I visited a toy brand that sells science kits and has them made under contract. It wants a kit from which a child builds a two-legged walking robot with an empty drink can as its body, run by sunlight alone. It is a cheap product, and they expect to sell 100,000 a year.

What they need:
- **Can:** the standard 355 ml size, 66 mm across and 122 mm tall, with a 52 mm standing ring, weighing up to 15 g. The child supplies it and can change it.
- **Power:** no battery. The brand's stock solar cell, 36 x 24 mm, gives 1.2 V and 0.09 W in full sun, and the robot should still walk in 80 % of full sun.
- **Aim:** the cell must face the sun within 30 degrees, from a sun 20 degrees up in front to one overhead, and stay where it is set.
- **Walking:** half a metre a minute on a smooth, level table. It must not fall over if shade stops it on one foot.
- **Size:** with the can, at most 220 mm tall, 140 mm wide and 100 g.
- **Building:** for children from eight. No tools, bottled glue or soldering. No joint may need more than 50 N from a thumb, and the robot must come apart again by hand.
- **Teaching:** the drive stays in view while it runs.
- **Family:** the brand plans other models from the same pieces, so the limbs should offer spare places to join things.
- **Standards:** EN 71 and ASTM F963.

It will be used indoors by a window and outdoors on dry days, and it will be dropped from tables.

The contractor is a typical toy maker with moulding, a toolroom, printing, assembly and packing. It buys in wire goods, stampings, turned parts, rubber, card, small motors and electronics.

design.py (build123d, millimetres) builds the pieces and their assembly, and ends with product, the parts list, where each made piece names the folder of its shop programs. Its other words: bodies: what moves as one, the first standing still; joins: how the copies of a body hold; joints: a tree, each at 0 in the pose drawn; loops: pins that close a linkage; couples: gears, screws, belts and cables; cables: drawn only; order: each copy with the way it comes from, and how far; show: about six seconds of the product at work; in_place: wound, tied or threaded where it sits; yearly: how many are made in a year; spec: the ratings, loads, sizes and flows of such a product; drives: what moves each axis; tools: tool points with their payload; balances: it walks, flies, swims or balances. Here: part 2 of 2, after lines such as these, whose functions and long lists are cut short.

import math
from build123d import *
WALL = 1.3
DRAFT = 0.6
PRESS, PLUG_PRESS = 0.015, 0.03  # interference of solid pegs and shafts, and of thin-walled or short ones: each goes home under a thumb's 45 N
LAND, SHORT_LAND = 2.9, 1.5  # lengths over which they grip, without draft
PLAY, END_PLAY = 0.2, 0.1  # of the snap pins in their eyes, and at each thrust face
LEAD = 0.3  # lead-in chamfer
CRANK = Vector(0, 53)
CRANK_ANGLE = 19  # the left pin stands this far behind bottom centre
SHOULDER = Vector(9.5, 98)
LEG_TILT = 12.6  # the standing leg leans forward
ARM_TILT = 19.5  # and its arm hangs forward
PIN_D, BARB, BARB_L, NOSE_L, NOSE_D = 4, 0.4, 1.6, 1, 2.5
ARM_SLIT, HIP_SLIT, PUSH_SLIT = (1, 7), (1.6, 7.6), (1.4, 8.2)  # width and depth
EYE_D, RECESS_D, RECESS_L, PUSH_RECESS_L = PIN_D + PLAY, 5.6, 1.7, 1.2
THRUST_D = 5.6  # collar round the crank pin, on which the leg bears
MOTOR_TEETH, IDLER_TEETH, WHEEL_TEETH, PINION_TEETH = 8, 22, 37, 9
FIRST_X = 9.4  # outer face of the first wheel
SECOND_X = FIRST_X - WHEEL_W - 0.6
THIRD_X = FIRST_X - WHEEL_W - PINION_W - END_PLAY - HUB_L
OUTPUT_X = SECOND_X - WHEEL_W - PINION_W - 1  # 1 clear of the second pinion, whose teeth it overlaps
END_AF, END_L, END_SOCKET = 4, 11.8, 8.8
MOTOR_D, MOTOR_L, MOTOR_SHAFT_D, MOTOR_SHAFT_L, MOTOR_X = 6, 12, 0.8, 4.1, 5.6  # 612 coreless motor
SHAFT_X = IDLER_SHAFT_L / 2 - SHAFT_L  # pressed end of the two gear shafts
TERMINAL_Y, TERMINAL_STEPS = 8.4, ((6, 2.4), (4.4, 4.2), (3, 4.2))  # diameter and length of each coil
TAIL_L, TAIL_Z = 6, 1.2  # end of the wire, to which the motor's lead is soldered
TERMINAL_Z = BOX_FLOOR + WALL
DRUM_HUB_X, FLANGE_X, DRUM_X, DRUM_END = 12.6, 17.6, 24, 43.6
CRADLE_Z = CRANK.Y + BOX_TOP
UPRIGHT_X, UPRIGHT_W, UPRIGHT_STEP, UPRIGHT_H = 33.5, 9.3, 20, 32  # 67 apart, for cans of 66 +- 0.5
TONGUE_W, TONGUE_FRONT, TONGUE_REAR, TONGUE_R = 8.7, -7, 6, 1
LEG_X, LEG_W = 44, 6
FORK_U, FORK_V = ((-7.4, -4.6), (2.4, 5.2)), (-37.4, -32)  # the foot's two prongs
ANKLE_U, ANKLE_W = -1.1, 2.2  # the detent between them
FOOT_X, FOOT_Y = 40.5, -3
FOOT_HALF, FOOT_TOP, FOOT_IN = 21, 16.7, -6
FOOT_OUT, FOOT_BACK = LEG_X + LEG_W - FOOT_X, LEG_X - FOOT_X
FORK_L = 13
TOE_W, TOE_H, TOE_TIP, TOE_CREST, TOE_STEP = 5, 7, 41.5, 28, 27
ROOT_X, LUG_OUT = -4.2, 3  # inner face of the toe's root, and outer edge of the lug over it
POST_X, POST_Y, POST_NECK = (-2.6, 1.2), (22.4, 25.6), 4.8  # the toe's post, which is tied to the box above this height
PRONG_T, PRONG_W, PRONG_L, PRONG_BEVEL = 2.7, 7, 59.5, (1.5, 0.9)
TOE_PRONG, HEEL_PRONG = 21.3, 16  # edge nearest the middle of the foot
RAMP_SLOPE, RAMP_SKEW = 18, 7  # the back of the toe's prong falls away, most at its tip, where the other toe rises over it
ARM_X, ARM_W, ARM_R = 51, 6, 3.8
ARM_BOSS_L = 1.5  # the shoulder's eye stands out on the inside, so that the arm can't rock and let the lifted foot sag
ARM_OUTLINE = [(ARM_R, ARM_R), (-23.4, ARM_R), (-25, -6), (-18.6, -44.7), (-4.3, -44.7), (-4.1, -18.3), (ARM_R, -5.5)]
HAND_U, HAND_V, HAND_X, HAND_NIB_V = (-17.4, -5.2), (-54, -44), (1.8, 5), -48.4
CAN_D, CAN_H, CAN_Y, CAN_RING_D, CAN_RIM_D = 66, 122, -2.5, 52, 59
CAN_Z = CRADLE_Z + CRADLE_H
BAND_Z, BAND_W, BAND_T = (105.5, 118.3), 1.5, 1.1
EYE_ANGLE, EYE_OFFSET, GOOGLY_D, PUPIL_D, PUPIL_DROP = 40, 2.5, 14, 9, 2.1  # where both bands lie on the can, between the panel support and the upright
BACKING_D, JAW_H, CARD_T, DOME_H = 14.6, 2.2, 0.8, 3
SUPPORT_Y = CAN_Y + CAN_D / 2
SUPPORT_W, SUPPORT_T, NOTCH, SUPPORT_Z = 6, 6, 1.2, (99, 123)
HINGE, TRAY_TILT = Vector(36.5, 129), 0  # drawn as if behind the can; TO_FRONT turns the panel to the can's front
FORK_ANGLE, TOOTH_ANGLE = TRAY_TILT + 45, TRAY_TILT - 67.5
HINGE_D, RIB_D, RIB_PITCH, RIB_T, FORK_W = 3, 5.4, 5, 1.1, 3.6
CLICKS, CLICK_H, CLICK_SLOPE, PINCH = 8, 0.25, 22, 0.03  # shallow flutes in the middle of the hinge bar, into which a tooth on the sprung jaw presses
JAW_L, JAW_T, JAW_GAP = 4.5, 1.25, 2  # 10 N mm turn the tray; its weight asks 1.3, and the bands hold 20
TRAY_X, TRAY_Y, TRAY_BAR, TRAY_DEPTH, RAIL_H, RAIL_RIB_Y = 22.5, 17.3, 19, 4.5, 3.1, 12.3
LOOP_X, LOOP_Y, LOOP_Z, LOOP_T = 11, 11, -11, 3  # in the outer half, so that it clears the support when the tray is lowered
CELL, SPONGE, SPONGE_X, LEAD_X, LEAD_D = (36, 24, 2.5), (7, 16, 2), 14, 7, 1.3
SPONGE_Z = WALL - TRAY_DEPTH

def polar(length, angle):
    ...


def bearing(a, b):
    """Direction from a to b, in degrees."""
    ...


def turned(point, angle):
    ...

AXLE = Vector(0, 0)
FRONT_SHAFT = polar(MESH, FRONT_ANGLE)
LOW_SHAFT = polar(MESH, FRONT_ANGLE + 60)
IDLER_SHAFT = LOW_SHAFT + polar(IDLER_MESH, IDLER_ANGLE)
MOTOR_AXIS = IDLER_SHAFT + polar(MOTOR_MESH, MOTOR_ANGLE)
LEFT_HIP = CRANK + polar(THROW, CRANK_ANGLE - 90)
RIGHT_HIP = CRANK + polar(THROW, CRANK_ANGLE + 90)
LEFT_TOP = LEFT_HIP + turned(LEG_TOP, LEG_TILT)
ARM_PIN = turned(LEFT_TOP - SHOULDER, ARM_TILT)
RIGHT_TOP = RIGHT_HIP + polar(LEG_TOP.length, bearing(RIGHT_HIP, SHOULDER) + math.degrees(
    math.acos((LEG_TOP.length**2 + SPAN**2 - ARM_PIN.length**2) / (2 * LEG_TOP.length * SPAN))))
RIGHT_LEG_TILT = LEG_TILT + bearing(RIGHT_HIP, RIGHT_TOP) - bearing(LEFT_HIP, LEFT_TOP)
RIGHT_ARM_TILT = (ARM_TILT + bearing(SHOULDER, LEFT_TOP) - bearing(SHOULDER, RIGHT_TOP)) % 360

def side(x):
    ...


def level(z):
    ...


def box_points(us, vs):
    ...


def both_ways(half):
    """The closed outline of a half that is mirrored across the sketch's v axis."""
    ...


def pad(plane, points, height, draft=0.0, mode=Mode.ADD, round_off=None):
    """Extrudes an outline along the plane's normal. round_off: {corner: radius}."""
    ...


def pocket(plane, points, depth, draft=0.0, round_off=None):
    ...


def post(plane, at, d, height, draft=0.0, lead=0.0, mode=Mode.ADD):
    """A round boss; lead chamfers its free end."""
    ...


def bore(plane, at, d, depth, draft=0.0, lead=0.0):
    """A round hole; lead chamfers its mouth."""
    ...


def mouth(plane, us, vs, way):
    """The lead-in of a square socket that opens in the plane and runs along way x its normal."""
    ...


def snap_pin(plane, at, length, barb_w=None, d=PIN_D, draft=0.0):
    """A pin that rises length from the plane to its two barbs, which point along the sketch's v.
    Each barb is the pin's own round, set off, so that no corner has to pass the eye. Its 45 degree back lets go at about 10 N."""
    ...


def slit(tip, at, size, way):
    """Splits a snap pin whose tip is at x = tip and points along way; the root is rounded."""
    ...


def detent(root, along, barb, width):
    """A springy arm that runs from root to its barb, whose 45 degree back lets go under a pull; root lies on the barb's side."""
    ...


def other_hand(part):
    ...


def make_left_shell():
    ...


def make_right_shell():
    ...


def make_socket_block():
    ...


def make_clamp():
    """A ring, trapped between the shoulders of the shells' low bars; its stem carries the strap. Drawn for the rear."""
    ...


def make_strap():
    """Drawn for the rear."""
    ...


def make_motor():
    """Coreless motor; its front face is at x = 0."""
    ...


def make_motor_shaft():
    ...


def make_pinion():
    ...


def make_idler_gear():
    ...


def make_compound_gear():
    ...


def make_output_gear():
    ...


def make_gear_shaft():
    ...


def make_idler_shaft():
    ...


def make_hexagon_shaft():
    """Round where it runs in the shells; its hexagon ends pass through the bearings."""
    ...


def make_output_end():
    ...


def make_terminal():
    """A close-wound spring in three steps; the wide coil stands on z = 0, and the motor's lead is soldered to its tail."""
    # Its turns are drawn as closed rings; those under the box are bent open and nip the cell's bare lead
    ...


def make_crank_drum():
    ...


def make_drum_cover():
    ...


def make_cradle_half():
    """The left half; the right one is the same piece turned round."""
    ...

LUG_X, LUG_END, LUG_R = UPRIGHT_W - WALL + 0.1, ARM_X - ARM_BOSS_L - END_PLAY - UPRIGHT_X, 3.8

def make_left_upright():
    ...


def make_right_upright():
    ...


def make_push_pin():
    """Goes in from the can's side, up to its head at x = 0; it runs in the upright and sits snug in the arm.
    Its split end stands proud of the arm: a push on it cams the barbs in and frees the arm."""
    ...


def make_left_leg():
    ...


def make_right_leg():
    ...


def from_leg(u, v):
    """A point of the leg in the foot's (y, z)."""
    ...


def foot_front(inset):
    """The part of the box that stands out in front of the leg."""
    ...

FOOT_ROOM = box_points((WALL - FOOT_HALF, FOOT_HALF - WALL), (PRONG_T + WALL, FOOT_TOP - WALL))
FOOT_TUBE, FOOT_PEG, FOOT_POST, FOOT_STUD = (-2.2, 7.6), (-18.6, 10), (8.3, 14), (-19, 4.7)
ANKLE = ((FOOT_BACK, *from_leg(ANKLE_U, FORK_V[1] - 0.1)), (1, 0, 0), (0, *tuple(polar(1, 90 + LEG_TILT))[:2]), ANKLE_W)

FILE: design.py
def make_left_foot():
    with BuildPart() as piece:
        outline = box_points((-FOOT_HALF, FOOT_HALF), (PRONG_T, FOOT_TOP))
        corners = {2: 0.6, 3: 0.6}
        pad(side(0), outline, FOOT_IN, DRAFT, round_off=corners)
        pad(side(0), outline, FOOT_BACK, DRAFT, round_off=corners)
        pad(side(0), foot_front(0), FOOT_OUT, DRAFT, round_off={3: 0.6})
        fillet(piece.faces().sort_by(Axis.X)[-1].edges(), 0.5)
        pad(side(0), box_points((12.2, 18), (FOOT_TOP - 0.5, FOOT_TOP + 3.4)), FOOT_BACK, DRAFT)
        pocket(side(FOOT_IN), FOOT_ROOM, FOOT_BACK - WALL - FOOT_IN, DRAFT)
        pocket(side(FOOT_BACK - WALL), foot_front(WALL + 0.1), FOOT_OUT - FOOT_BACK, DRAFT)
        # Two channel prongs plug into the leg
        v0, v1 = FORK_V[0] - PRESS / 2, FORK_V[1] + PRESS / 2
        for (u0, u1), way in zip(FORK_U, (1, -1)):
            web, lip = (u1, u0)[::way]
            web, lip = web + way * PRESS / 2, lip - way * PRESS / 2
            channel = [(web, v0), (web, v1), (lip, v1), (lip, v1 - 1.2), (web - way * 1.2, v1 - 1.2), (web - way * 1.2, v0 + 1.2), (lip, v0 + 1.2), (lip, v0)]
            points = [from_leg(u, v) for u, v in channel]
            pad(side(FOOT_BACK - 0.5), points, SHORT_LAND + 0.5)
            pad(side(FOOT_BACK + SHORT_LAND), points, FORK_L - SHORT_LAND, DRAFT)
        pad(side(0), [from_leg(ANKLE_U + s * ANKLE_W / 2, FORK_V[1] - v) for s, v in ((-1, 0.1), (1, 0.1), (1, 1.6), (-1, 1.6))], FOOT_BACK)
        detent(*ANKLE)
        # Lugs for toe and heel, each with a stout post that takes the prong's leverage into the wall
        xs, (y0, y1) = (POST_X[0] - PRESS / 2, POST_X[1] + PRESS / 2), (POST_Y[0] - PRESS / 2, POST_Y[1] + PRESS / 2)
        for s in (1, -1):
            wall = s * (FOOT_HALF - 0.5)
            pad(level(TOE_H), box_points((ROOT_X, LUG_OUT), (wall, s * TOE_STEP)), WALL, round_off={2: 1.2, 3: 1.2})
            pad(level(TOE_H), box_points(xs, (wall, s * y1)), POST_NECK - TOE_H)
            pad(level(POST_NECK), box_points(xs, (s * y0, s * y1)), PRONG_T + 0.1 + LEAD - POST_NECK)
            pad(level(PRONG_T + 0.1 + LEAD), box_points(xs, (s * y0, s * y1)), -LEAD, 45)
        # Fittings for other builds
        post(side(FOOT_OUT - 0.5), FOOT_TUBE, 6.8, 11.5, DRAFT)
        bore(side(FOOT_OUT + 11), FOOT_TUBE, 4.5, -11 - WALL - 0.1, DRAFT)
        pad(side(FOOT_OUT - 0.5), [(-4.6, PRONG_T + 0.1), (0.8, PRONG_T + 0.1), (0.8, PRONG_T + 1.2), (-0.8, 4.8), (-3.2, 4.8), (-4.6, PRONG_T + 1.2)], 10, DRAFT)
        post(side(FOOT_OUT - 0.5), FOOT_PEG, 3.4, 6, DRAFT)
        pad(side(FOOT_OUT - 0.5), box_points((0.2 - FOOT_HALF, FOOT_PEG[0] - 1), (9, 10.2)), 5, DRAFT)
        bore(side(FOOT_OUT + 5.5), FOOT_PEG, 1.4, -3)
        post(side(FOOT_BACK - 1), FOOT_POST, 3.4, FOOT_IN - FOOT_BACK + 1, DRAFT)
        bore(side(FOOT_IN), FOOT_POST, 1.4, 3)
        post(side(FOOT_OUT - 1), FOOT_STUD, 2.2, -12, DRAFT, LEAD)
        pad(side(-3), box_points((FOOT_HALF - 0.3, FOOT_HALF + 0.9), (11.2, 12.6)), 6)
        clip = [(-6.6, FOOT_TOP - 0.3), (0, FOOT_TOP - 0.3), (-0.2, 22.6), (-1.7, 22.6), (-1.7, 19.2), (-4.9, 19.2), (-4.9, 22.6), (-6.4, 22.6)]
        pad(side(-1), clip, 4, round_off={4: 1.4, 5: 1.4})
        pad(side(-3), box_points((-17, -12.6), (FOOT_TOP - 0.3, FOOT_TOP + 1.4)), 3, round_off={2: 1, 3: 1})
    return piece.part


def make_right_foot():
    return other_hand(make_left_foot())


def claw_hollows(way):
    """The step under the root, and the pocket that cores the wedge."""
    return [(box_points((way * POST_X[1], TOE_W), (way * (HEEL_PRONG - 1), way * (TOE_STEP - 0.4))), PRONG_T),
            (box_points((-1.1, 1.1), (way * (TOE_STEP + 1.2), way * (TOE_STEP + 7))), 3)]


def claw(way, prong, gusset, ramp=False):
    """A toe (way -1) or heel (way 1) of the left foot, with the prong that reaches under the body; its gusset runs out to gusset along the wedge."""
    half, root, tip = TOE_W / 2, way * (FOOT_HALF + 0.1), way * TOE_TIP
    y0, y1 = sorted((way * prong, way * (prong + PRONG_W)))
    mid, edge, (bevel_w, bevel_h) = (y0 + y1) / 2, way * (prong + PRONG_W), PRONG_BEVEL
    with BuildPart() as piece:
        pad(level(0), box_points((-half, half), (root, tip)), TOE_H, DRAFT)
        pad(level(0), box_points((ROOT_X, 0), (root, way * TOE_STEP)), TOE_H, DRAFT)
        pocket(side(-TOE_W), [(way * TOE_CREST, TOE_H), (tip, PRONG_T), (tip + way, PRONG_T), (tip + way, TOE_H + 1), (way * TOE_CREST, TOE_H + 1)], 2 * TOE_W)
        blade = [(-2, y0), (-2, y1), (12 - PRONG_L, y1), (-PRONG_L, mid + 1.6), (-PRONG_L, mid - 1.6), (12 - PRONG_L, y0)]
        with BuildPart(mode=Mode.PRIVATE) as bar:
            pad(level(0), blade, PRONG_T, round_off={2: 20, 5: 20, 3: 1, 4: 1})
            chamfer([e for e in bar.faces().sort_by(Axis.Z)[-1].edges() if e.center().X < -3], 0.5)
            crown = both_ways([(PRONG_W / 2 - bevel_w, PRONG_T), (PRONG_W / 2 + bevel_w, PRONG_T - 2 * bevel_h), (PRONG_W / 2 + bevel_w, -1)])
            pad(side(0), [(mid + u, v) for u, v in crown], -PRONG_L - 1, mode=Mode.INTERSECT)
            if ramp:
                crest = Plane((-PRONG_L, y0, PRONG_T), polar(1, RAMP_SKEW + 90), polar(1, RAMP_SKEW))
                pocket(crest.offset(-1), [(0, 0), polar(PRONG_W, -RAMP_SLOPE), polar(PRONG_W, RAMP_SLOPE)], PRONG_L)
        add(bar.part)
        pad(level(0), [(0.5 - half, way * gusset), (0.5 - half, edge - way), (-half - 11, edge - way), (-half - 10, edge)], PRONG_T - bevel_h + 0.2)
        for outline, height in claw_hollows(way):
            pocket(level(0), outline, height)
        # Socket for the foot's post, and the notch for its neck
        ys = [way * y for y in POST_Y]
        pocket(level(TOE_H), box_points(POST_X, ys), PRONG_T - TOE_H)
        pocket(level(TOE_H), box_points(POST_X, (way * FOOT_HALF, ys[0])), POST_NECK - END_PLAY - TOE_H)
        mouth(level(TOE_H), POST_X, (way * (FOOT_HALF - 1), ys[1]), -1)
        for x in (18.5, 28):
            pocket(level(0), box_points((x - PRONG_L - 0.6, x - PRONG_L + 0.6), (edge - 2, edge + 2)), PRONG_T)
        post(level(PRONG_T - bevel_h), (-13.5, mid + 0.8), 2.8, 2.8 + bevel_h, lead=0.2)
        bore(level(PRONG_T), (-18, mid - 0.2), 3.4, -1.2)
    return piece.part


def make_left_toe():
    return claw(-1, TOE_PRONG, TOE_TIP - 0.6, ramp=True)


def make_right_toe():
    return other_hand(make_left_toe())


def make_left_heel():
    return claw(1, HEEL_PRONG, TOE_CREST + 2)


def make_right_heel():
    return other_hand(make_left_heel())


# Arms

ARM_ROOM = [(ARM_R - WALL, ARM_R - WALL), (-22.3, ARM_R - WALL), (-23.7, -6), (-17.5, -43.4), (-5.6, -43.4), (-5.4, -17.9), (ARM_R - WALL, -5.1)]
ARM_HOLES = [((-16.7, -0.3), 3), ((-16.7, -17.5), 5), ((-16.4, -34.5), 3)]
ARM_BARB_X, ARM_BARB_W = LEG_X + RECESS_L - ARM_X, 2.2
ARM_WINDOWS = [box_points((ARM_PIN.X - 1.4, ARM_PIN.X + 1.4), (ARM_PIN.Y + s * 1.5, ARM_PIN.Y + s * 4.5)) for s in (1, -1)]
HAND_ROOM = box_points((HAND_U[0] + 1.2, HAND_U[1] - 1.2), (HAND_V[0] + 1.2, ARM_OUTLINE[3][1]))


def make_left_arm():
    """Its rim is at x = 0, its outer face at ARM_W."""
    web = ARM_W - WALL
    with BuildPart() as piece:
        pad(side(0), ARM_OUTLINE, ARM_W, DRAFT, round_off={0: ARM_R, 1: 0.8, 6: 2})
        chamfer(piece.faces().sort_by(Axis.X)[-1].edges(), LEAD)
        pad(side(HAND_X[0]), box_points(HAND_U, HAND_V), HAND_X[1] - HAND_X[0], DRAFT, round_off={0: 0.6, 1: 0.6})
        clip = [(-14.9, ARM_R - 0.5), (-8.4, ARM_R - 0.5), (-8.4, 7.2), (-10.1, 7.2), (-10.1, 4.2), (-13.2, 4.2), (-13.2, 7.2), (-14.9, 7.2)]
        pad(side(0), clip, ARM_W - LEAD, DRAFT, round_off={2: 0.6, 4: 1.4, 5: 1.4, 7: 0.6})
        pocket(side(0), ARM_ROOM, web, DRAFT, round_off={0: ARM_R - WALL})
        pocket(side(HAND_X[0]), HAND_ROOM, HAND_X[1] - HAND_X[0] - 1.2)
        post(side(web), (0, 0), 2 * ARM_R - 0.6, -web - ARM_BOSS_L, DRAFT)
        for us in ((HAND_U[0] + 0.1, HAND_U[0] + 1.7), (HAND_U[1] - 1.7, HAND_U[1] - 0.1)):  # nibs on the hand
            pad(side(HAND_X[1]), box_points(us, (HAND_NIB_V - 0.5, HAND_NIB_V + 0.5)), 0.4, 30)
        for angle, length in ((-112, 17), (-160, 12)):  # ribs that spread a knock from the shoulder's boss
            pad(side(web), [turned(p, angle) for p in box_points((2.6, length), (-0.55, 0.55))], 0.2 - web, DRAFT)
        for at, d in ARM_HOLES:
            post(side(web), at, d + 2.2, -3)
            bore(side(ARM_W), at, d, -WALL - 3, DRAFT)
        post(side(web), (-11.5, -40), 5.2, -3)
        bore(side(web - 3), (-11.5, -40), 3, 3)
        bore(side(-ARM_BOSS_L), (0, 0), EYE_D, ARM_W + ARM_BOSS_L, lead=LEAD)
        bore(side(ARM_W), (0, 0), RECESS_D, -PUSH_RECESS_L, 3)
        # The pin for the leg's top; a rib stiffens it up to the root of its slit, and two spacers beside it bear on the leg
        tip = ARM_BARB_X - BARB_L
        root = tip + ARM_SLIT[1]
        snap_pin(side(web), ARM_PIN, ARM_BARB_X - web, ARM_BARB_W, draft=DRAFT)
        pad(side(web), [ARM_PIN + Vector(p) for p in box_points((-3.9, 3.9), (-0.7, 0.7))], LEG_X + LEG_W + END_PLAY - ARM_X - web, DRAFT)
        for s in (1, -1):
            pocket(side(root), [ARM_PIN + Vector(p) for p in box_points((s * PIN_D / 2 - s * 0.15, s * THRUST_D / 2), (-1, 1))], -2)
        slit(tip, ARM_PIN, ARM_SLIT, -1)
        for window in ARM_WINDOWS:  # they let the mould reach the barbs
            pocket(side(ARM_W), window, ARM_BARB_X - ARM_W, DRAFT)
        bore(side(ARM_W), ARM_PIN, 2.2, -0.5)
    return piece.part


def make_right_arm():
    return other_hand(make_left_arm())


# Can, bands and eyes

def make_can():
    r, ring, rim, t = CAN_D / 2, CAN_RING_D / 2, CAN_RIM_D / 2, 0.25
    with BuildPart() as piece:
        with BuildSketch(Plane.XZ) as section:
            with BuildLine():
                ThreePointArc((0, 10), (13, 8), (ring - 1.6, 2))
                FilletPolyline((ring - 1.6, 2), (ring - 1, 0), (ring + 1, 0), (r - 2.5, 5), radius=0.8)
                FilletPolyline((r - 2.5, 5), (r, 7.6), (r, CAN_H - 17), (rim - 0.9, CAN_H - 5.5), (rim - 0.9, CAN_H - 2.8), radius=4)
                Polyline((rim - 0.9, CAN_H - 2.8), (rim, CAN_H - 2.6), (rim, CAN_H - 0.3), (rim - 0.3, CAN_H), (rim - 1.2, CAN_H), (rim - 2.2, CAN_H - 6),
                         (rim - 3.4, CAN_H - 6), (rim - 4, CAN_H - 4), (0, CAN_H - 4), (0, CAN_H - 4 - t), (rim - 4.2, CAN_H - 4 - t), (rim - 3.6, CAN_H - 6 - t),
                         (rim - 2, CAN_H - 6 - t), (rim - 1.2, CAN_H - 2), (rim - 1.2, CAN_H - 5.6), (r - t - 0.1, CAN_H - 17.1), (r - t, CAN_H - 19), (r - t, 9.5),
                         (r - 1, 7.1), (ring + 0.6, 0.4), (ring - 0.6, 0.4), (ring - 1.3, 2.3))
                ThreePointArc((ring - 1.3, 2.3), (13, 8.3), (0, 10.3))
                Line((0, 10.3), (0, 10))
            make_face()
        revolve(axis=Axis.Z)
        with BuildSketch(level(CAN_H - 4)):  # the opening
            with Locations((0, -13)):
                Ellipse(11, 8)
        extrude(amount=-1, mode=Mode.SUBTRACT)
        with BuildSketch(level(CAN_H - 4)):  # the ring pull
            with Locations((0, 7)):
                RectangleRounded(13, 23, 5)
            with Locations((0, 12)):
                RectangleRounded(9, 8, 3, mode=Mode.SUBTRACT)
        extrude(amount=0.8)
    return piece.part


def band(posts):
    """A rubber band drawn tight round circles (x, y, radius), listed anticlockwise about the can's axis."""
    with BuildPart() as piece:
        with BuildSketch():
            for grow, mode in ((BAND_T, Mode.ADD), (0, Mode.SUBTRACT)):
                runs = []
                for (x0, y0, r0), (x1, y1, r1) in zip(posts, posts[1:] + posts[:1]):
                    a, b = Vector(x0, y0), Vector(x1, y1)
                    normal = bearing(a, b) - math.degrees(math.acos((r0 - r1) / (b - a).length))
                    runs.append((a + polar(r0 + grow, normal), b + polar(r1 + grow, normal), b - a))
                with BuildLine():
                    for (a, b, _), (c, *_) in zip(runs, runs[1:] + runs[:1]):
                        Line(a, b)
                        TangentArc(b, c, tangent=b - a)
                make_face(mode=mode)
        extrude(amount=BAND_W / 2, both=True)
    return piece.part


ROUND_CAN = (0, 0, CAN_D / 2)
ROUND_SUPPORT = [(s * (SUPPORT_W / 2 - 0.2), NOTCH + 0.2 - CAN_D / 2 - SUPPORT_T, 0.2) for s in (-1, 1)]


def make_upper_band():
    return band([ROUND_CAN, *ROUND_SUPPORT])


def make_lower_band():
    x = UPRIGHT_X + TONGUE_W
    left = [(x - 0.14 - TONGUE_R, TONGUE_FRONT + TONGUE_R - CAN_Y, TONGUE_R), (x - 0.2, TONGUE_REAR - 0.2 - CAN_Y, 0.2)]
    right = [(-x, y, r) for x, y, r in reversed(left)]
    return band([ROUND_CAN, *left, ROUND_CAN, *right, ROUND_CAN, *ROUND_SUPPORT])


def make_eye_backing():
    """Its feet stand on z = 0; two of them pinch the band."""
    with BuildPart() as piece:
        post(level(JAW_H), (0, 0), BACKING_D, 1.2)
        grip = BAND_W / 2 - 0.15
        for ys in ((grip, grip + 1.1), (-grip - 1.1, -grip), (5.5, 6.6)):
            pad(level(0), box_points((-3, 3), [y - EYE_OFFSET for y in ys]), JAW_H)
    return piece.part


def eyeball():
    with BuildSketch(Plane.XZ) as section:
        with BuildLine():
            Polyline((0, DOME_H), (0, 0), (GOOGLY_D / 2, 0), (GOOGLY_D / 2, CARD_T))
            TangentArc((0, DOME_H), (GOOGLY_D / 2, CARD_T), tangent=(1, 0))
        make_face()
    revolve(section.sketch, Axis.Z)


def make_eye_white():
    with BuildPart() as piece:
        eyeball()
        bore(level(CARD_T - 0.2), (0, -PUPIL_DROP), PUPIL_D, DOME_H)
    return piece.part


def make_eye_pupil():
    with BuildPart() as piece:
        eyeball()
        post(level(CARD_T - 0.2), (0, -PUPIL_DROP), PUPIL_D, DOME_H, mode=Mode.INTERSECT)
    return piece.part


# Solar module

def fork(at, way, gap, depth):
    """A sprung fork that snaps over one of the tray's bars, open toward the angle way; gap and depth: the slit between its jaws."""
    r = (HINGE_D + PLAY) / 2 + WALL
    post(side(-FORK_W / 2), at, 2 * r, FORK_W)
    pad(side(-FORK_W / 2), [at + turned(p, way) for p in [(0, -r), (3.2, -2.4), (3.2, 2.4), (0, r)]], FORK_W)
    bore(side(-SUPPORT_W), at, HINGE_D + PLAY, 2 * SUPPORT_W)
    half = [(gap / 2, -depth), (gap / 2, 0), (1.2, 0), (1.2, 1.8), (1.7, 3.3)]
    pocket(side(-SUPPORT_W), [at + turned(p, way - 90) for p in both_ways(half)], 2 * SUPPORT_W, round_off={0: gap / 4, 9: gap / 4})


CLICK = [Vector(HINGE_D / 2 - CLICK_H, 0) + polar(length, angle) for length, angle in ((0, 0), (1, CLICK_SLOPE - 90), (1, 0), (1, 90 - CLICK_SLOPE))]


def make_panel_support():
    """The face that lies on the can is at y = 0, the hinge at z = 0."""
    z0, z1 = (z - HINGE.Y for z in SUPPORT_Z)
    eye = Vector(HINGE.X - SUPPORT_Y, 0)
    with BuildPart() as piece:
        pad(side(-SUPPORT_W / 2), box_points((0, SUPPORT_T), (z0, z1)), SUPPORT_W)
        jaws = [eye + turned((u, v * (JAW_GAP / 2 + JAW_T)), FORK_ANGLE) for u, v in ((-JAW_L, -1), (0, -1), (0, 1), (-JAW_L, 1))]
        pad(side(-FORK_W / 2), [(0, z1 - 1), (SUPPORT_T, z1 - 1), (SUPPORT_T, z1), *jaws, (0, z1 + 1)], FORK_W)
        pad(side(-FORK_W / 2), box_points((0.1, SUPPORT_T - 0.1), (z0 - 2.5, z0 + 1)), FORK_W)
        for s in (1, -1):
            pocket(side(s * SUPPORT_W / 2), box_points((1.2, SUPPORT_T - NOTCH - 1.1), (z0 + 1.2, z1 - 1.2)), s * (0.7 - SUPPORT_W / 2))
        for z in BAND_Z:
            pocket(side(-SUPPORT_W), box_points((SUPPORT_T - NOTCH, SUPPORT_T), (z - HINGE.Y - 1, z - HINGE.Y + 1)), 2 * SUPPORT_W)
        middle = (SUPPORT_T / 2, sum(BAND_Z) / 2 - HINGE.Y)
        post(side(-SUPPORT_W / 2), middle, 3.8, SUPPORT_W)
        bore(side(-SUPPORT_W / 2), middle, 1.8, SUPPORT_W)
        fork(eye + polar(PLAY / 2, TOOTH_ANGLE), FORK_ANGLE, JAW_GAP, JAW_L)
        pad(side(-FORK_W / 2), [eye + turned(p - Vector(PINCH, 0), TOOTH_ANGLE) for p in CLICK], FORK_W, round_off={0: 0.3})
        fork(Vector(SUPPORT_T / 2, z0 - 2.5), -90, 1, 2.4)  # for other builds
    return piece.part


TRAY_ROOM = box_points((WALL - TRAY_X, TRAY_X - WALL), (WALL - TRAY_Y, TRAY_Y - WALL))
RAIL_NOTCHES = [[(s * 1.6, -TRAY_DEPTH - 0.1), (s * 3.6, -1.4), (s * 9.4, -1.4), (s * 11.4, -TRAY_DEPTH - 0.1)] for s in (1, -1)]
LOOP_WINDOW = box_points((LOOP_T - LOOP_X, LOOP_X - LOOP_T), (LOOP_Y - 1.2, LOOP_Y + 1.2))
BAR_X = 1.5 * RIB_PITCH


def make_solar_tray():
    """Both ribbed bars lie on z = 0."""
    with BuildPart() as piece:
        pad(level(0), box_points((-TRAY_X, TRAY_X), (-TRAY_Y, TRAY_Y)), -TRAY_DEPTH, DRAFT)
        pocket(level(0), TRAY_ROOM, WALL - TRAY_DEPTH, DRAFT)
        for s in (1, -1):
            pad(side(s * TRAY_X), both_ways([(TRAY_Y, 0), (13, RAIL_H)])[::-1], -s * WALL)
            pad(side(WALL / 2 - TRAY_X), [(s * (TRAY_Y - 0.6), -0.4), (s * (TRAY_Y - 0.6), SPONGE_Z - 0.1), (s * 13.6, SPONGE_Z - 0.1), (s * (TRAY_Y - WALL), -0.4)], 2 * TRAY_X - WALL)
            pocket(side(-TRAY_X - 1), [(s * (TRAY_Y + 0.3), -1), (s * 14.5, -TRAY_DEPTH - 0.1), (s * (TRAY_Y + 0.3), -TRAY_DEPTH - 0.1)], 2 * TRAY_X + 2)
            for notch in RAIL_NOTCHES:
                pocket(side(s * (TRAY_X + 1)), notch, -s * (WALL + 1.3))
            # Ribbed hinge bar over a gap in the wall
            pocket(level(1), box_points((0.5 - BAR_X, BAR_X - 0.5), (s * 13.4, s * (TRAY_Y + 1))), -TRAY_DEPTH - 2, DRAFT)
            post(side(-BAR_X), (s * TRAY_BAR, 0), HINGE_D, 2 * BAR_X)
            for k in range(4):
                post(side(k * RIB_PITCH - BAR_X - RIB_T / 2), (s * TRAY_BAR, 0), RIB_D, RIB_T)
            for y in (-RAIL_RIB_Y, 0, RAIL_RIB_Y):  # ribs that tie the rail to the floor and place the cell
                pad(level(SPONGE_Z), box_points((s * (CELL[0] / 2 + 0.3), s * (TRAY_X - WALL / 2)), (y - 0.5, y + 0.5)), 0.6 - SPONGE_Z, DRAFT)
        for k in range(CLICKS):  # the parting line runs between the flutes, and no flank is steep enough to be undercut
            pocket(side((RIB_T - RIB_PITCH) / 2), [turned(p, 360 * (k + 0.5) / CLICKS) - Vector(TRAY_BAR, 0) for p in CLICK], RIB_PITCH - RIB_T)
        # Loop under the floor, formed through a window
        pad(level(-TRAY_DEPTH), box_points((-LOOP_X, LOOP_X), (LOOP_Y - 0.9, LOOP_Y + 0.9)), LOOP_Z + TRAY_DEPTH, DRAFT)
        pocket(level(SPONGE_Z), LOOP_WINDOW, LOOP_Z + LOOP_T - SPONGE_Z, DRAFT)
        # The leads pass a window and slide into two slots, which pinch their sleeves and spare the pads
        pocket(level(SPONGE_Z), box_points((2.5 - LEAD_X, LEAD_X - 2.5), (-3, 3)), -WALL)
        pocket(level(SPONGE_Z), box_points((-LEAD_X - 1, LEAD_X + 1), (0.1 - LEAD_D / 2, LEAD_D / 2 - 0.1)), -WALL)
    return piece.part


def make_solar_cell():
    with BuildPart() as piece:
        Box(*CELL, align=(Align.CENTER, Align.CENTER, Align.MIN))
        fillet(piece.faces().sort_by(Axis.Z)[-1].edges(), 0.8)
        for s in (1, -1):  # solder pads
            post(level(0), (s * LEAD_X, 0), 3, -0.8, lead=LEAD)
    return piece.part


def make_sponge_pad():
    with BuildPart() as piece:
        with BuildSketch():
            RectangleRounded(*SPONGE[:2], 0.5)
        extrude(amount=SPONGE[2])
    return piece.part


# Places

def at(x, point, angle=0):
    return Location((x, point.X, point.Y), (angle, 0, 0))


def meshing(angle, centre, count, mate, mate_count):
    """The angle at which a gear on mate meshes with one that stands at angle on centre."""
    line = bearing(centre, mate)
    return line + 180 - 180 / mate_count - (angle - line) * count / mate_count


THIRD_ANGLE = meshing(CRANK_ANGLE, AXLE, WHEEL_TEETH, LOW_SHAFT, PINION_TEETH)
SECOND_ANGLE = meshing(THIRD_ANGLE, LOW_SHAFT, WHEEL_TEETH, FRONT_SHAFT, PINION_TEETH)
FIRST_ANGLE = meshing(SECOND_ANGLE, FRONT_SHAFT, WHEEL_TEETH, LOW_SHAFT, PINION_TEETH)
IDLER_TURN = meshing(FIRST_ANGLE, LOW_SHAFT, WHEEL_TEETH, IDLER_SHAFT, IDLER_TEETH)
MOTOR_TURN = meshing(IDLER_TURN, IDLER_SHAFT, IDLER_TEETH, MOTOR_AXIS, MOTOR_TEETH)

GEARBOX = at(0, CRANK)
ABOUT_TURN = Rot(0, 0, 180)
LEFT_CRANK = at(0, CRANK, CRANK_ANGLE)
RIGHT_CRANK = LEFT_CRANK * Rot(0, 180, 0)
LEFT_SOLE = Pos(FOOT_X, FOOT_Y, 0)
RIGHT_SOLE = at(0, RIGHT_HIP, RIGHT_LEG_TILT) * at(0, LEFT_HIP, LEG_TILT).inverse() * Pos(-FOOT_X, FOOT_Y, 0)
TO_FRONT = Pos(0, 2 * CAN_Y, 0) * ABOUT_TURN  # half a turn about the can's axis
TRAY = TO_FRONT * at(0, HINGE, TRAY_TILT) * Pos(0, TRAY_BAR, 0)
EYES = [Pos(0, CAN_Y, z + s * EYE_OFFSET) * Rot(0, 0, EYE_ANGLE) * Pos(0, -CAN_D / 2, 0) * Rot(90, 0, 0) for z, s in zip(BAND_Z, (-1, 1))]
EYE_FACE = JAW_H + 1.2

if __name__ == "__main__":
    compound_gear, gear_shaft, output_end = make_compound_gear(), make_gear_shaft(), make_output_end()
    clamp, strap, terminal = make_clamp(), make_strap(), make_terminal()
    drum, cover, cradle_half = make_crank_drum(), make_drum_cover(), make_cradle_half()
    backing, white, pupil = make_eye_backing(), make_eye_white(), make_eye_pupil()
    sponge, push_pin = make_sponge_pad(), make_push_pin()
    assembly = Compound(children=[
        GEARBOX * make_right_shell(),  # Right shell-1
        GEARBOX * make_left_shell(),  # Left shell-1
        GEARBOX * make_socket_block(),  # Socket block-1
        GEARBOX * ABOUT_TURN * clamp,  # Clamp-1
        GEARBOX * clamp,  # Clamp-2
        GEARBOX * ABOUT_TURN * strap,  # Strap-1
        GEARBOX * strap,  # Strap-2
        *[GEARBOX * Pos(0, s * TERMINAL_Y, TERMINAL_Z) * terminal for s in (-1, 1)],  # Spring terminal
        GEARBOX * at(MOTOR_X, MOTOR_AXIS) * make_motor(),  # Motor-1
        GEARBOX * at(MOTOR_X, MOTOR_AXIS) * make_motor_shaft(),  # Motor shaft-1
        GEARBOX * at(MOTOR_X + MOTOR_SHAFT_L, MOTOR_AXIS, MOTOR_TURN) * make_pinion(),  # Pinion-1
        GEARBOX * at(FIRST_X, IDLER_SHAFT, IDLER_TURN) * make_idler_gear(),  # Idler gear-1
        GEARBOX * at(0, IDLER_SHAFT) * make_idler_shaft(),  # Idler shaft-1
        *[GEARBOX * at(SHAFT_X, shaft) * gear_shaft for shaft in (LOW_SHAFT, FRONT_SHAFT)],  # Gear shaft
        GEARBOX * at(FIRST_X, LOW_SHAFT, FIRST_ANGLE) * compound_gear,  # Compound gear-1
        GEARBOX * at(SECOND_X, FRONT_SHAFT, SECOND_ANGLE) * compound_gear,  # Compound gear-2
        GEARBOX * at(THIRD_X, LOW_SHAFT, THIRD_ANGLE) * compound_gear,  # Compound gear-3
        at(OUTPUT_X, CRANK, CRANK_ANGLE) * make_output_gear(),  # Output gear-1
        LEFT_CRANK * make_hexagon_shaft(),  # Hexagon shaft-1
        *[crank * Pos(DRUM_X - END_L, 0, 0) * output_end for crank in (LEFT_CRANK, RIGHT_CRANK)],  # Output end
        *[crank * drum for crank in (LEFT_CRANK, RIGHT_CRANK)],  # Crank drum
        *[crank * cover for crank in (LEFT_CRANK, RIGHT_CRANK)],  # Drum cover
        Pos(0, 0, CRADLE_Z) * cradle_half,  # Cradle half-1
        Pos(0, 0, CRADLE_Z) * ABOUT_TURN * cradle_half,  # Cradle half-2
        Pos(UPRIGHT_X, 0, CAN_Z) * make_left_upright(),  # Left upright-1
        Pos(-UPRIGHT_X, 0, CAN_Z) * make_right_upright(),  # Right upright-1
        at(LEG_X, LEFT_HIP, LEG_TILT) * make_left_leg(),  # Left leg-1
        at(-LEG_X, RIGHT_HIP, RIGHT_LEG_TILT) * make_right_leg(),  # Right leg-1
        LEFT_SOLE * make_left_foot(),  # Left foot-1
        LEFT_SOLE * make_left_toe(),  # Left toe-1
        LEFT_SOLE * make_left_heel(),  # Left heel-1
        RIGHT_SOLE * make_right_foot(),  # Right foot-1
        RIGHT_SOLE * make_right_toe(),  # Right toe-1
        RIGHT_SOLE * make_right_heel(),  # Right heel-1
        at(ARM_X, SHOULDER, -ARM_TILT) * make_left_arm(),  # Left arm-1
        at(-ARM_X, SHOULDER, -RIGHT_ARM_TILT) * make_right_arm(),  # Right arm-1
        *[at(s * (UPRIGHT_X + LUG_X), SHOULDER) * Rot(0, 0, 90 - 90 * s) * push_pin for s in (1, -1)],  # Push pin
        Pos(0, CAN_Y, CAN_Z) * make_can(),  # Can-1
        Pos(0, CAN_Y, BAND_Z[0]) * make_lower_band(),  # Lower band-1
        Pos(0, CAN_Y, BAND_Z[1]) * make_upper_band(),  # Upper band-1
        *[eye * Rot(0, 0, turn) * backing for eye, turn in zip(EYES, (180, 0))],  # Eye backing
        *[eye * Pos(0, 0, EYE_FACE) * white for eye in EYES],  # Eye white
        *[eye * Pos(0, 0, EYE_FACE) * pupil for eye in EYES],  # Eye pupil
        TO_FRONT * Pos(0, SUPPORT_Y, HINGE.Y) * make_panel_support(),  # Panel support-1
        TRAY * make_solar_tray(),  # Solar tray-1
        *[TRAY * Pos(s * SPONGE_X, 0, SPONGE_Z) * sponge for s in (1, -1)],  # Sponge pad
        TRAY * Pos(0, 0, SPONGE_Z + SPONGE[2]) * make_solar_cell(),  # Solar cell-1
    ])


def xyz(x, point):
    return [x, point.X, point.Y]


def made(name, finish, material="ABS"):
    return {name: {"folder": name.lower().replace(" ", "_"), "material": material, "finish": finish}}


def hinge(name, on, moves, x, point, **more):
    return {"name": name, "type": "hinge", "on": on, "moves": moves, "at": xyz(x, point), "axis": [1, 0, 0], **more}


def put(*copies, way=(1, 0, 0), travel=40):
    return {"put": list(copies), "from": list(way), "travel": travel}


def limb(hand):
    return [f"{hand} {piece}-1" for piece in ("leg", "foot", "toe", "heel")]


YELLOW, GREEN = "#f5ab14 plastic", "#2e9a35 plastic"
MOTOR = "coreless DC motor 6 x 12, 1.2 V 12000 rpm"
GOOGLY = "self-adhesive googly eye 14 mm"

BAND = {"bought": "rubber band 90 x 1.5 x 1.1", "material": "rubber NR", "finish": "#c8202a rubber", "grams": 0.4}
UP, DOWN, RIGHT = (0, 0, 1), (0, 0, -1), (-1, 0, 0)
TRAY_UP = tuple(turned((0, 1), -TRAY_TILT))[:2]
EYE_WAY = tuple(polar(1, EYE_ANGLE - 90))
PADS = [list((TRAY * Pos(s * LEAD_X, 0, SPONGE_Z + SPONGE[2] - 0.8)).position) for s in (1, -1)]
SLOTS = [list((TRAY * Pos(s * LEAD_X, 0, -TRAY_DEPTH - 0.5)).position) for s in (1, -1)]
UNDER_TRAY = [0, -TRAY_UP[0], -TRAY_UP[1]]
MOTOR_BACK, MOTOR_END = MOTOR_X - MOTOR_L, CRANK + MOTOR_AXIS
TAIL = CRANK.Y + TERMINAL_Z + TAIL_Z
TIP_R = TERMINAL_STEPS[2][0] / 2

product = {
    "name": "Solar can walking robot",
    "yearly": 100000,
    "pieces": {
        **{key: value for name in ("Right shell", "Left shell", "Socket block", "Clamp", "Cradle half", "Left upright", "Right upright", "Left leg", "Right leg",
                                   "Left foot", "Right foot", "Push pin", "Panel support") for key, value in made(name, YELLOW).items()},
        **{key: value for name in ("Strap", "Output end", "Crank drum", "Drum cover", "Left toe", "Right toe", "Left heel", "Right heel", "Left arm", "Right arm",
                                   "Eye backing", "Solar tray") for key, value in made(name, GREEN).items()},
        **made("Pinion", "#e8dc50 plastic", "acetal (POM)"),
        **made("Idler gear", "#7a58c8 plastic", "acetal (POM)"),
        **made("Compound gear", "#f0601a plastic", "acetal (POM)"),
        **made("Output gear", "#22b08c plastic", "acetal (POM)"),
        **made("Gear shaft", "nickel steel", "cold-heading steel C10C"),
        **made("Idler shaft", "nickel steel", "cold-heading steel C10C"),
        **made("Hexagon shaft", "nickel steel", "cold-heading steel C10C"),
        **made("Sponge pad", "black foam", "foam"),
        "Motor": {"bought": MOTOR, "finish": "nickel steel", "material": "steel", "grams": 1.5},
        "Motor shaft": {"bought": MOTOR, "finish": "steel", "material": "steel", "grams": 0.05},
        "Spring terminal": {"bought": "stepped coil-spring wire terminal, nickel plated, supplied soldered to its motor lead", "finish": "nickel steel", "material": "steel", "grams": 0.4},
        "Solar cell": {"bought": "solar cell 36 x 24, 1.2 V 75 mA", "finish": "#1c2650 plastic", "material": "silicon in epoxy", "grams": 3.5},
        "Can": {"bought": "empty 355 ml drink can, 66 x 122", "finish": "aluminium", "material": "aluminium", "grams": 14},  # the user's own
        "Lower band": BAND,
        "Upper band": BAND,
        "Eye white": {"bought": GOOGLY, "finish": "white plastic", "material": "PVC", "grams": 0.15},
        "Eye pupil": {"bought": GOOGLY, "finish": "black plastic", "material": "PVC", "grams": 0.1},
    },
    "bodies": {
        "frame": ["Right shell-1"],
        "crank": ["Hexagon shaft-1", "Output gear-1", "Output end-1", "Output end-2", "Crank drum-1", "Crank drum-2", "Drum cover-1", "Drum cover-2"],
        "third gear": ["Compound gear-3"],
        "second gear": ["Compound gear-2"],
        "first gear": ["Compound gear-1"],
        "idler": ["Idler gear-1", "Idler shaft-1"],
        "rotor": ["Motor shaft-1", "Pinion-1"],
        "left leg": limb("Left"),
        "right leg": limb("Right"),
        "left arm": ["Left arm-1", "Push pin-1"],
        "right arm": ["Right arm-1", "Push pin-2"],
        "panel": ["Solar tray-1", "Sponge pad-1", "Sponge pad-2", "Solar cell-1"],
    },
    "joins": [
        ["Left shell-1", "Right shell-1", "press"],
        ["Left shell-1", "Right shell-1", "snap"],
        ["Socket block-1", "Right shell-1", "press"],
        ["Motor-1", "Right shell-1", "press"],
        ["Pinion-1", "Motor shaft-1", "press"],
        ["Idler gear-1", "Idler shaft-1", "press"],
        ["Output gear-1", "Hexagon shaft-1", "press"],
        *[join for k in (1, 2) for join in (
            [f"Gear shaft-{k}", "Right shell-1", "press"],
            [f"Clamp-{k}", "Right shell-1", "press"],
            [f"Strap-{k}", f"Clamp-{k}", "press"],
            [f"Output end-{k}", "Hexagon shaft-1", "press"],
            [f"Crank drum-{k}", f"Output end-{k}", "press"],
            [f"Drum cover-{k}", f"Crank drum-{k}", "press"],
            [f"Cradle half-{k}", "Socket block-1", "press"],
            # Eyes and pads are self-adhesive
            [f"Eye white-{k}", f"Eye backing-{k}", "glue"],
            [f"Sponge pad-{k}", "Solar tray-1", "glue"],
            ["Solar cell-1", f"Sponge pad-{k}", "glue"])],
        *[join for k, hand in ((1, "Left"), (2, "Right")) for join in (
            [f"{hand} upright-1", f"Cradle half-{k}", "press"],
            [f"{hand} foot-1", f"{hand} leg-1", "press"],
            [f"{hand} foot-1", f"{hand} leg-1", "snap"],
            [f"{hand} toe-1", f"{hand} foot-1", "press"],
            [f"{hand} heel-1", f"{hand} foot-1", "press"])],
        # The bands are not knotted: they are stretched by a quarter and pull with about 0.6 N
        *[["Lower band-1", held, "tie"] for held in ("Can-1", "Left upright-1", "Right upright-1", "Panel support-1")],
        *[["Upper band-1", held, "tie"] for held in ("Can-1", "Panel support-1")],
        ["Left leg-1", "Crank drum-1", "snap"],
        ["Right leg-1", "Crank drum-2", "snap"],
        *[[f"{hand} arm-1", f"{hand} leg-1", "snap"] for hand in ("Left", "Right")],
        ["Push pin-1", "Left arm-1", "snap"],
        ["Push pin-2", "Right arm-1", "snap"],
        ["Solar tray-1", "Panel support-1", "snap"],
        ["Eye backing-1", "Lower band-1", "clamp"],
        ["Eye backing-2", "Upper band-1", "clamp"],
    ],
    "joints": [
        hinge("crank", "frame", "crank", 0, CRANK),
        hinge("third gear", "frame", "third gear", THIRD_X, CRANK + LOW_SHAFT),
        hinge("second gear", "frame", "second gear", SECOND_X, CRANK + FRONT_SHAFT),
        hinge("first gear", "frame", "first gear", FIRST_X, CRANK + LOW_SHAFT),
        hinge("idler", "frame", "idler", 0, CRANK + IDLER_SHAFT),
        hinge("rotor", "frame", "rotor", MOTOR_X, CRANK + MOTOR_AXIS),
        hinge("left hip", "crank", "left leg", LEG_X + 2, LEFT_HIP),
        hinge("right hip", "crank", "right leg", -LEG_X - 2, RIGHT_HIP),
        hinge("left arm swing", "left leg", "left arm", LEG_X + 4, LEFT_TOP),
        hinge("right arm swing", "right leg", "right arm", -LEG_X - 4, RIGHT_TOP),
        # The tray rests at clicks 45 degrees apart; between them each of the fork's jaws springs 0.13 aside, which is drawn rigid
        hinge("panel tilt", "frame", "panel", 0, Vector(2 * CAN_Y - HINGE.X, HINGE.Y), range=[-94, 48], holds_by=["Panel support-1", "Solar tray-1"]),
    ],
    "loops": [
        {"between": ["left arm", "frame"], "at": xyz(ARM_X + 2, SHOULDER), "axis": [1, 0, 0]},
        {"between": ["right arm", "frame"], "at": xyz(-ARM_X - 2, SHOULDER), "axis": [1, 0, 0]},
    ],
    "couples": [
        {"follows": "third gear", "drive": "crank", "ratio": -WHEEL_TEETH / PINION_TEETH, "between": ["Compound gear-3", "Output gear-1"]},
        {"follows": "second gear", "drive": "third gear", "ratio": -WHEEL_TEETH / PINION_TEETH, "between": ["Compound gear-2", "Compound gear-3"]},
        {"follows": "first gear", "drive": "second gear", "ratio": -WHEEL_TEETH / PINION_TEETH, "between": ["Compound gear-1", "Compound gear-2"]},
        {"follows": "idler", "drive": "first gear", "ratio": -WHEEL_TEETH / IDLER_TEETH, "between": ["Idler gear-1", "Compound gear-1"]},
        {"follows": "rotor", "drive": "idler", "ratio": -IDLER_TEETH / MOTOR_TEETH, "between": ["Pinion-1", "Idler gear-1"]},
    ],
    # 9000 rpm and 0.035 mN m at the motor, 321 to 1 at 60 %: 28 rpm and 6.7 mN m. The cell's 75 mA limit it to 9.8 mN m.
    # The hardest moment of a step takes 5.7 mN m, 2.7 to lift the body and 3 in the dry pivots: 53 mA, or 70 % of full sun.
    "drives": [{"joint": "crank", "by": ["Motor-1", "Motor shaft-1"], "rated": 0.0067, "peak": 0.0098, "speed": 168, "brake": False}],
    "tools": [{"on": "Cradle half-1", "at": [0, CAN_Y, CAN_Z], "payload_kg": 0.015}],
    "balances": True,  # it walks, but needs no control: the prongs keep it upright on either foot
    # One rail: the solar cell, 1.2 V and 75 mA, feeds the motor directly; there is no battery, switch or board, and shade stops it.
    # Plus: cell, white lead, front terminal, red motor lead. Minus: black motor lead, rear terminal, green lead, cell.
    # The motor comes with both terminals soldered on; its black lead is too short to reach the front seat, so they can't be swapped.
    "cables": [
        {"d": LEAD_D, "finish": "white plastic", "through": [
            ["panel", PADS[0], UNDER_TRAY], ["panel", SLOTS[0], UNDER_TRAY], ["frame", [-22, -62, 95], [0, 0, -1]],
            ["frame", [-21.5, -55, 50], [0, 0.1, -1]], ["frame", [-19, -37, 30.5], [0.1, 1, -0.15]],
            ["frame", [-16.5, -16, 29.3], [0.2, 1, 0.05]], ["frame", [-TIP_R, -TERMINAL_Y, 30.5], [1, 0, 0]]]},
        {"d": LEAD_D, "finish": "#2e9a35 plastic", "through": [
            ["panel", PADS[1], UNDER_TRAY], ["panel", SLOTS[1], UNDER_TRAY], ["frame", [22, -62, 95], [0, 0, -1]],
            ["frame", [21.5, -55, 50], [0, 0.1, -1]], ["frame", [19, -37, 30.5], [-0.1, 1, -0.15]],
            ["frame", [19.5, -9, 27.7], [0, 1, -0.05]], ["frame", [10, 7, 28.9], [-1, 0.25, 0]],
            ["frame", [TIP_R, TERMINAL_Y, 29.1], [-1, 0, 0]]]},
        {"d": 0.5, "finish": "black plastic", "through": [
            ["frame", xyz(MOTOR_BACK, MOTOR_END + polar(0.6, -90)), [-1, 0, 0]], ["frame", xyz(MOTOR_BACK - 2, MOTOR_END + Vector(-3, -0.5)), [0, -1, 0]],
            ["frame", [-8.4, 3.4, 39.8], [0, 0, -1]], ["frame", [-8.4, 6, TAIL], [0, 1, 0]], ["frame", [-TAIL_L, TERMINAL_Y, TAIL], [1, 0, 0]]]},
        {"d": 0.5, "finish": "red plastic", "through": [
            ["frame", xyz(MOTOR_BACK, MOTOR_END + polar(0.6, 90)), [-1, 0, 0]], ["frame", xyz(MOTOR_BACK - 3, MOTOR_END + Vector(-3, 0.4)), [0, -1, 0]],
            ["frame", [-9.4, 1, 40.4], [0, -0.75, -0.65]], ["frame", [-8.8, -5.6, TAIL], [0.1, -1, 0]], ["frame", [-TAIL_L, -TERMINAL_Y, TAIL], [1, 0, 0]]]},
    ],
    "order": [
        {"put": ["Right shell-1"]},
        put("Gear shaft-1", "Gear shaft-2"),
        {"group": "motor", "steps": [{"put": ["Motor-1", "Motor shaft-1"]}, put("Pinion-1", travel=10)]},
        put("@motor", "Spring terminal-1", "Spring terminal-2"),
        {"group": "output", "steps": [{"put": ["Hexagon shaft-1"]}, put("Output gear-1", way=RIGHT, travel=25)]},
        put("@output", travel=50),
        put("Compound gear-3"),
        put("Compound gear-2"),
        put("Compound gear-1"),
        {"group": "idler", "steps": [{"put": ["Idler shaft-1"]}, put("Idler gear-1", travel=10)]},
        put("@idler"),
        put("Socket block-1"),
        put("Clamp-1", "Clamp-2"),
        put("Left shell-1"),
        put("Strap-1", way=(0, -1, 0), travel=15),
        put("Strap-2", way=(0, 1, 0), travel=15),
        put("Output end-1", travel=15),
        put("Output end-2", way=RIGHT, travel=15),
        put("Crank drum-1", travel=20),
        put("Crank drum-2", way=RIGHT, travel=20),
        put("Drum cover-1", "Drum cover-2", way=(0, *tuple(polar(1, CRANK_ANGLE))[:2]), travel=20),
        put("Cradle half-1", way=UP, travel=15),
        put("Cradle half-2", way=UP, travel=15),
        put("Left upright-1", "Right upright-1", way=UP, travel=15),
        {"group": "left leg", "steps": [{"put": ["Left foot-1"]}, put("Left toe-1", "Left heel-1", way=DOWN, travel=10), put("Left leg-1", travel=25)]},
        {"group": "right leg", "steps": [{"put": ["Right foot-1"]},
                                         put("Right toe-1", "Right heel-1", way=(0, *tuple(polar(1, RIGHT_LEG_TILT - LEG_TILT - 90))[:2]), travel=10),
                                         put("Right leg-1", way=RIGHT, travel=25)]},
        put("@left leg", travel=80),
        put("@right leg", way=RIGHT, travel=80),
        put("Left arm-1", travel=20),
        put("Right arm-1", way=RIGHT, travel=20),
        put("Push pin-1", way=RIGHT, travel=20),
        put("Push pin-2", travel=20),
        put("Can-1", way=UP, travel=40),
        put("Panel support-1", way=(0, -1, 0), travel=15),
        {"put": ["Lower band-1", "Upper band-1"], "in_place": "opened"},
        put("Eye backing-1", "Eye backing-2", way=EYE_WAY, travel=10),
        *[put(f"Eye white-{k}", f"Eye pupil-{k}", way=EYE_WAY, travel=10) for k in (1, 2)],
        {"group": "panel", "steps": [{"put": ["Solar tray-1"]}, put("Sponge pad-1", "Sponge pad-2", way=(0, *TRAY_UP), travel=10),
                                     put("Solar cell-1", way=(0, *TRAY_UP), travel=10)]},
        put("@panel", way=(0, *tuple(polar(1, 180 - FORK_ANGLE))[:2]), travel=15),
    ],
    "show": [
        {"move": {"panel tilt": 45}, "seconds": 1},
        {"move": {"crank": 720}, "seconds": 4.3, "steady": True},
        {"move": {"panel tilt": 0}, "seconds": 0.8},
    ],
    "spec": {"grams": 90, "volts": 1.2, "watts": 0.09},
}
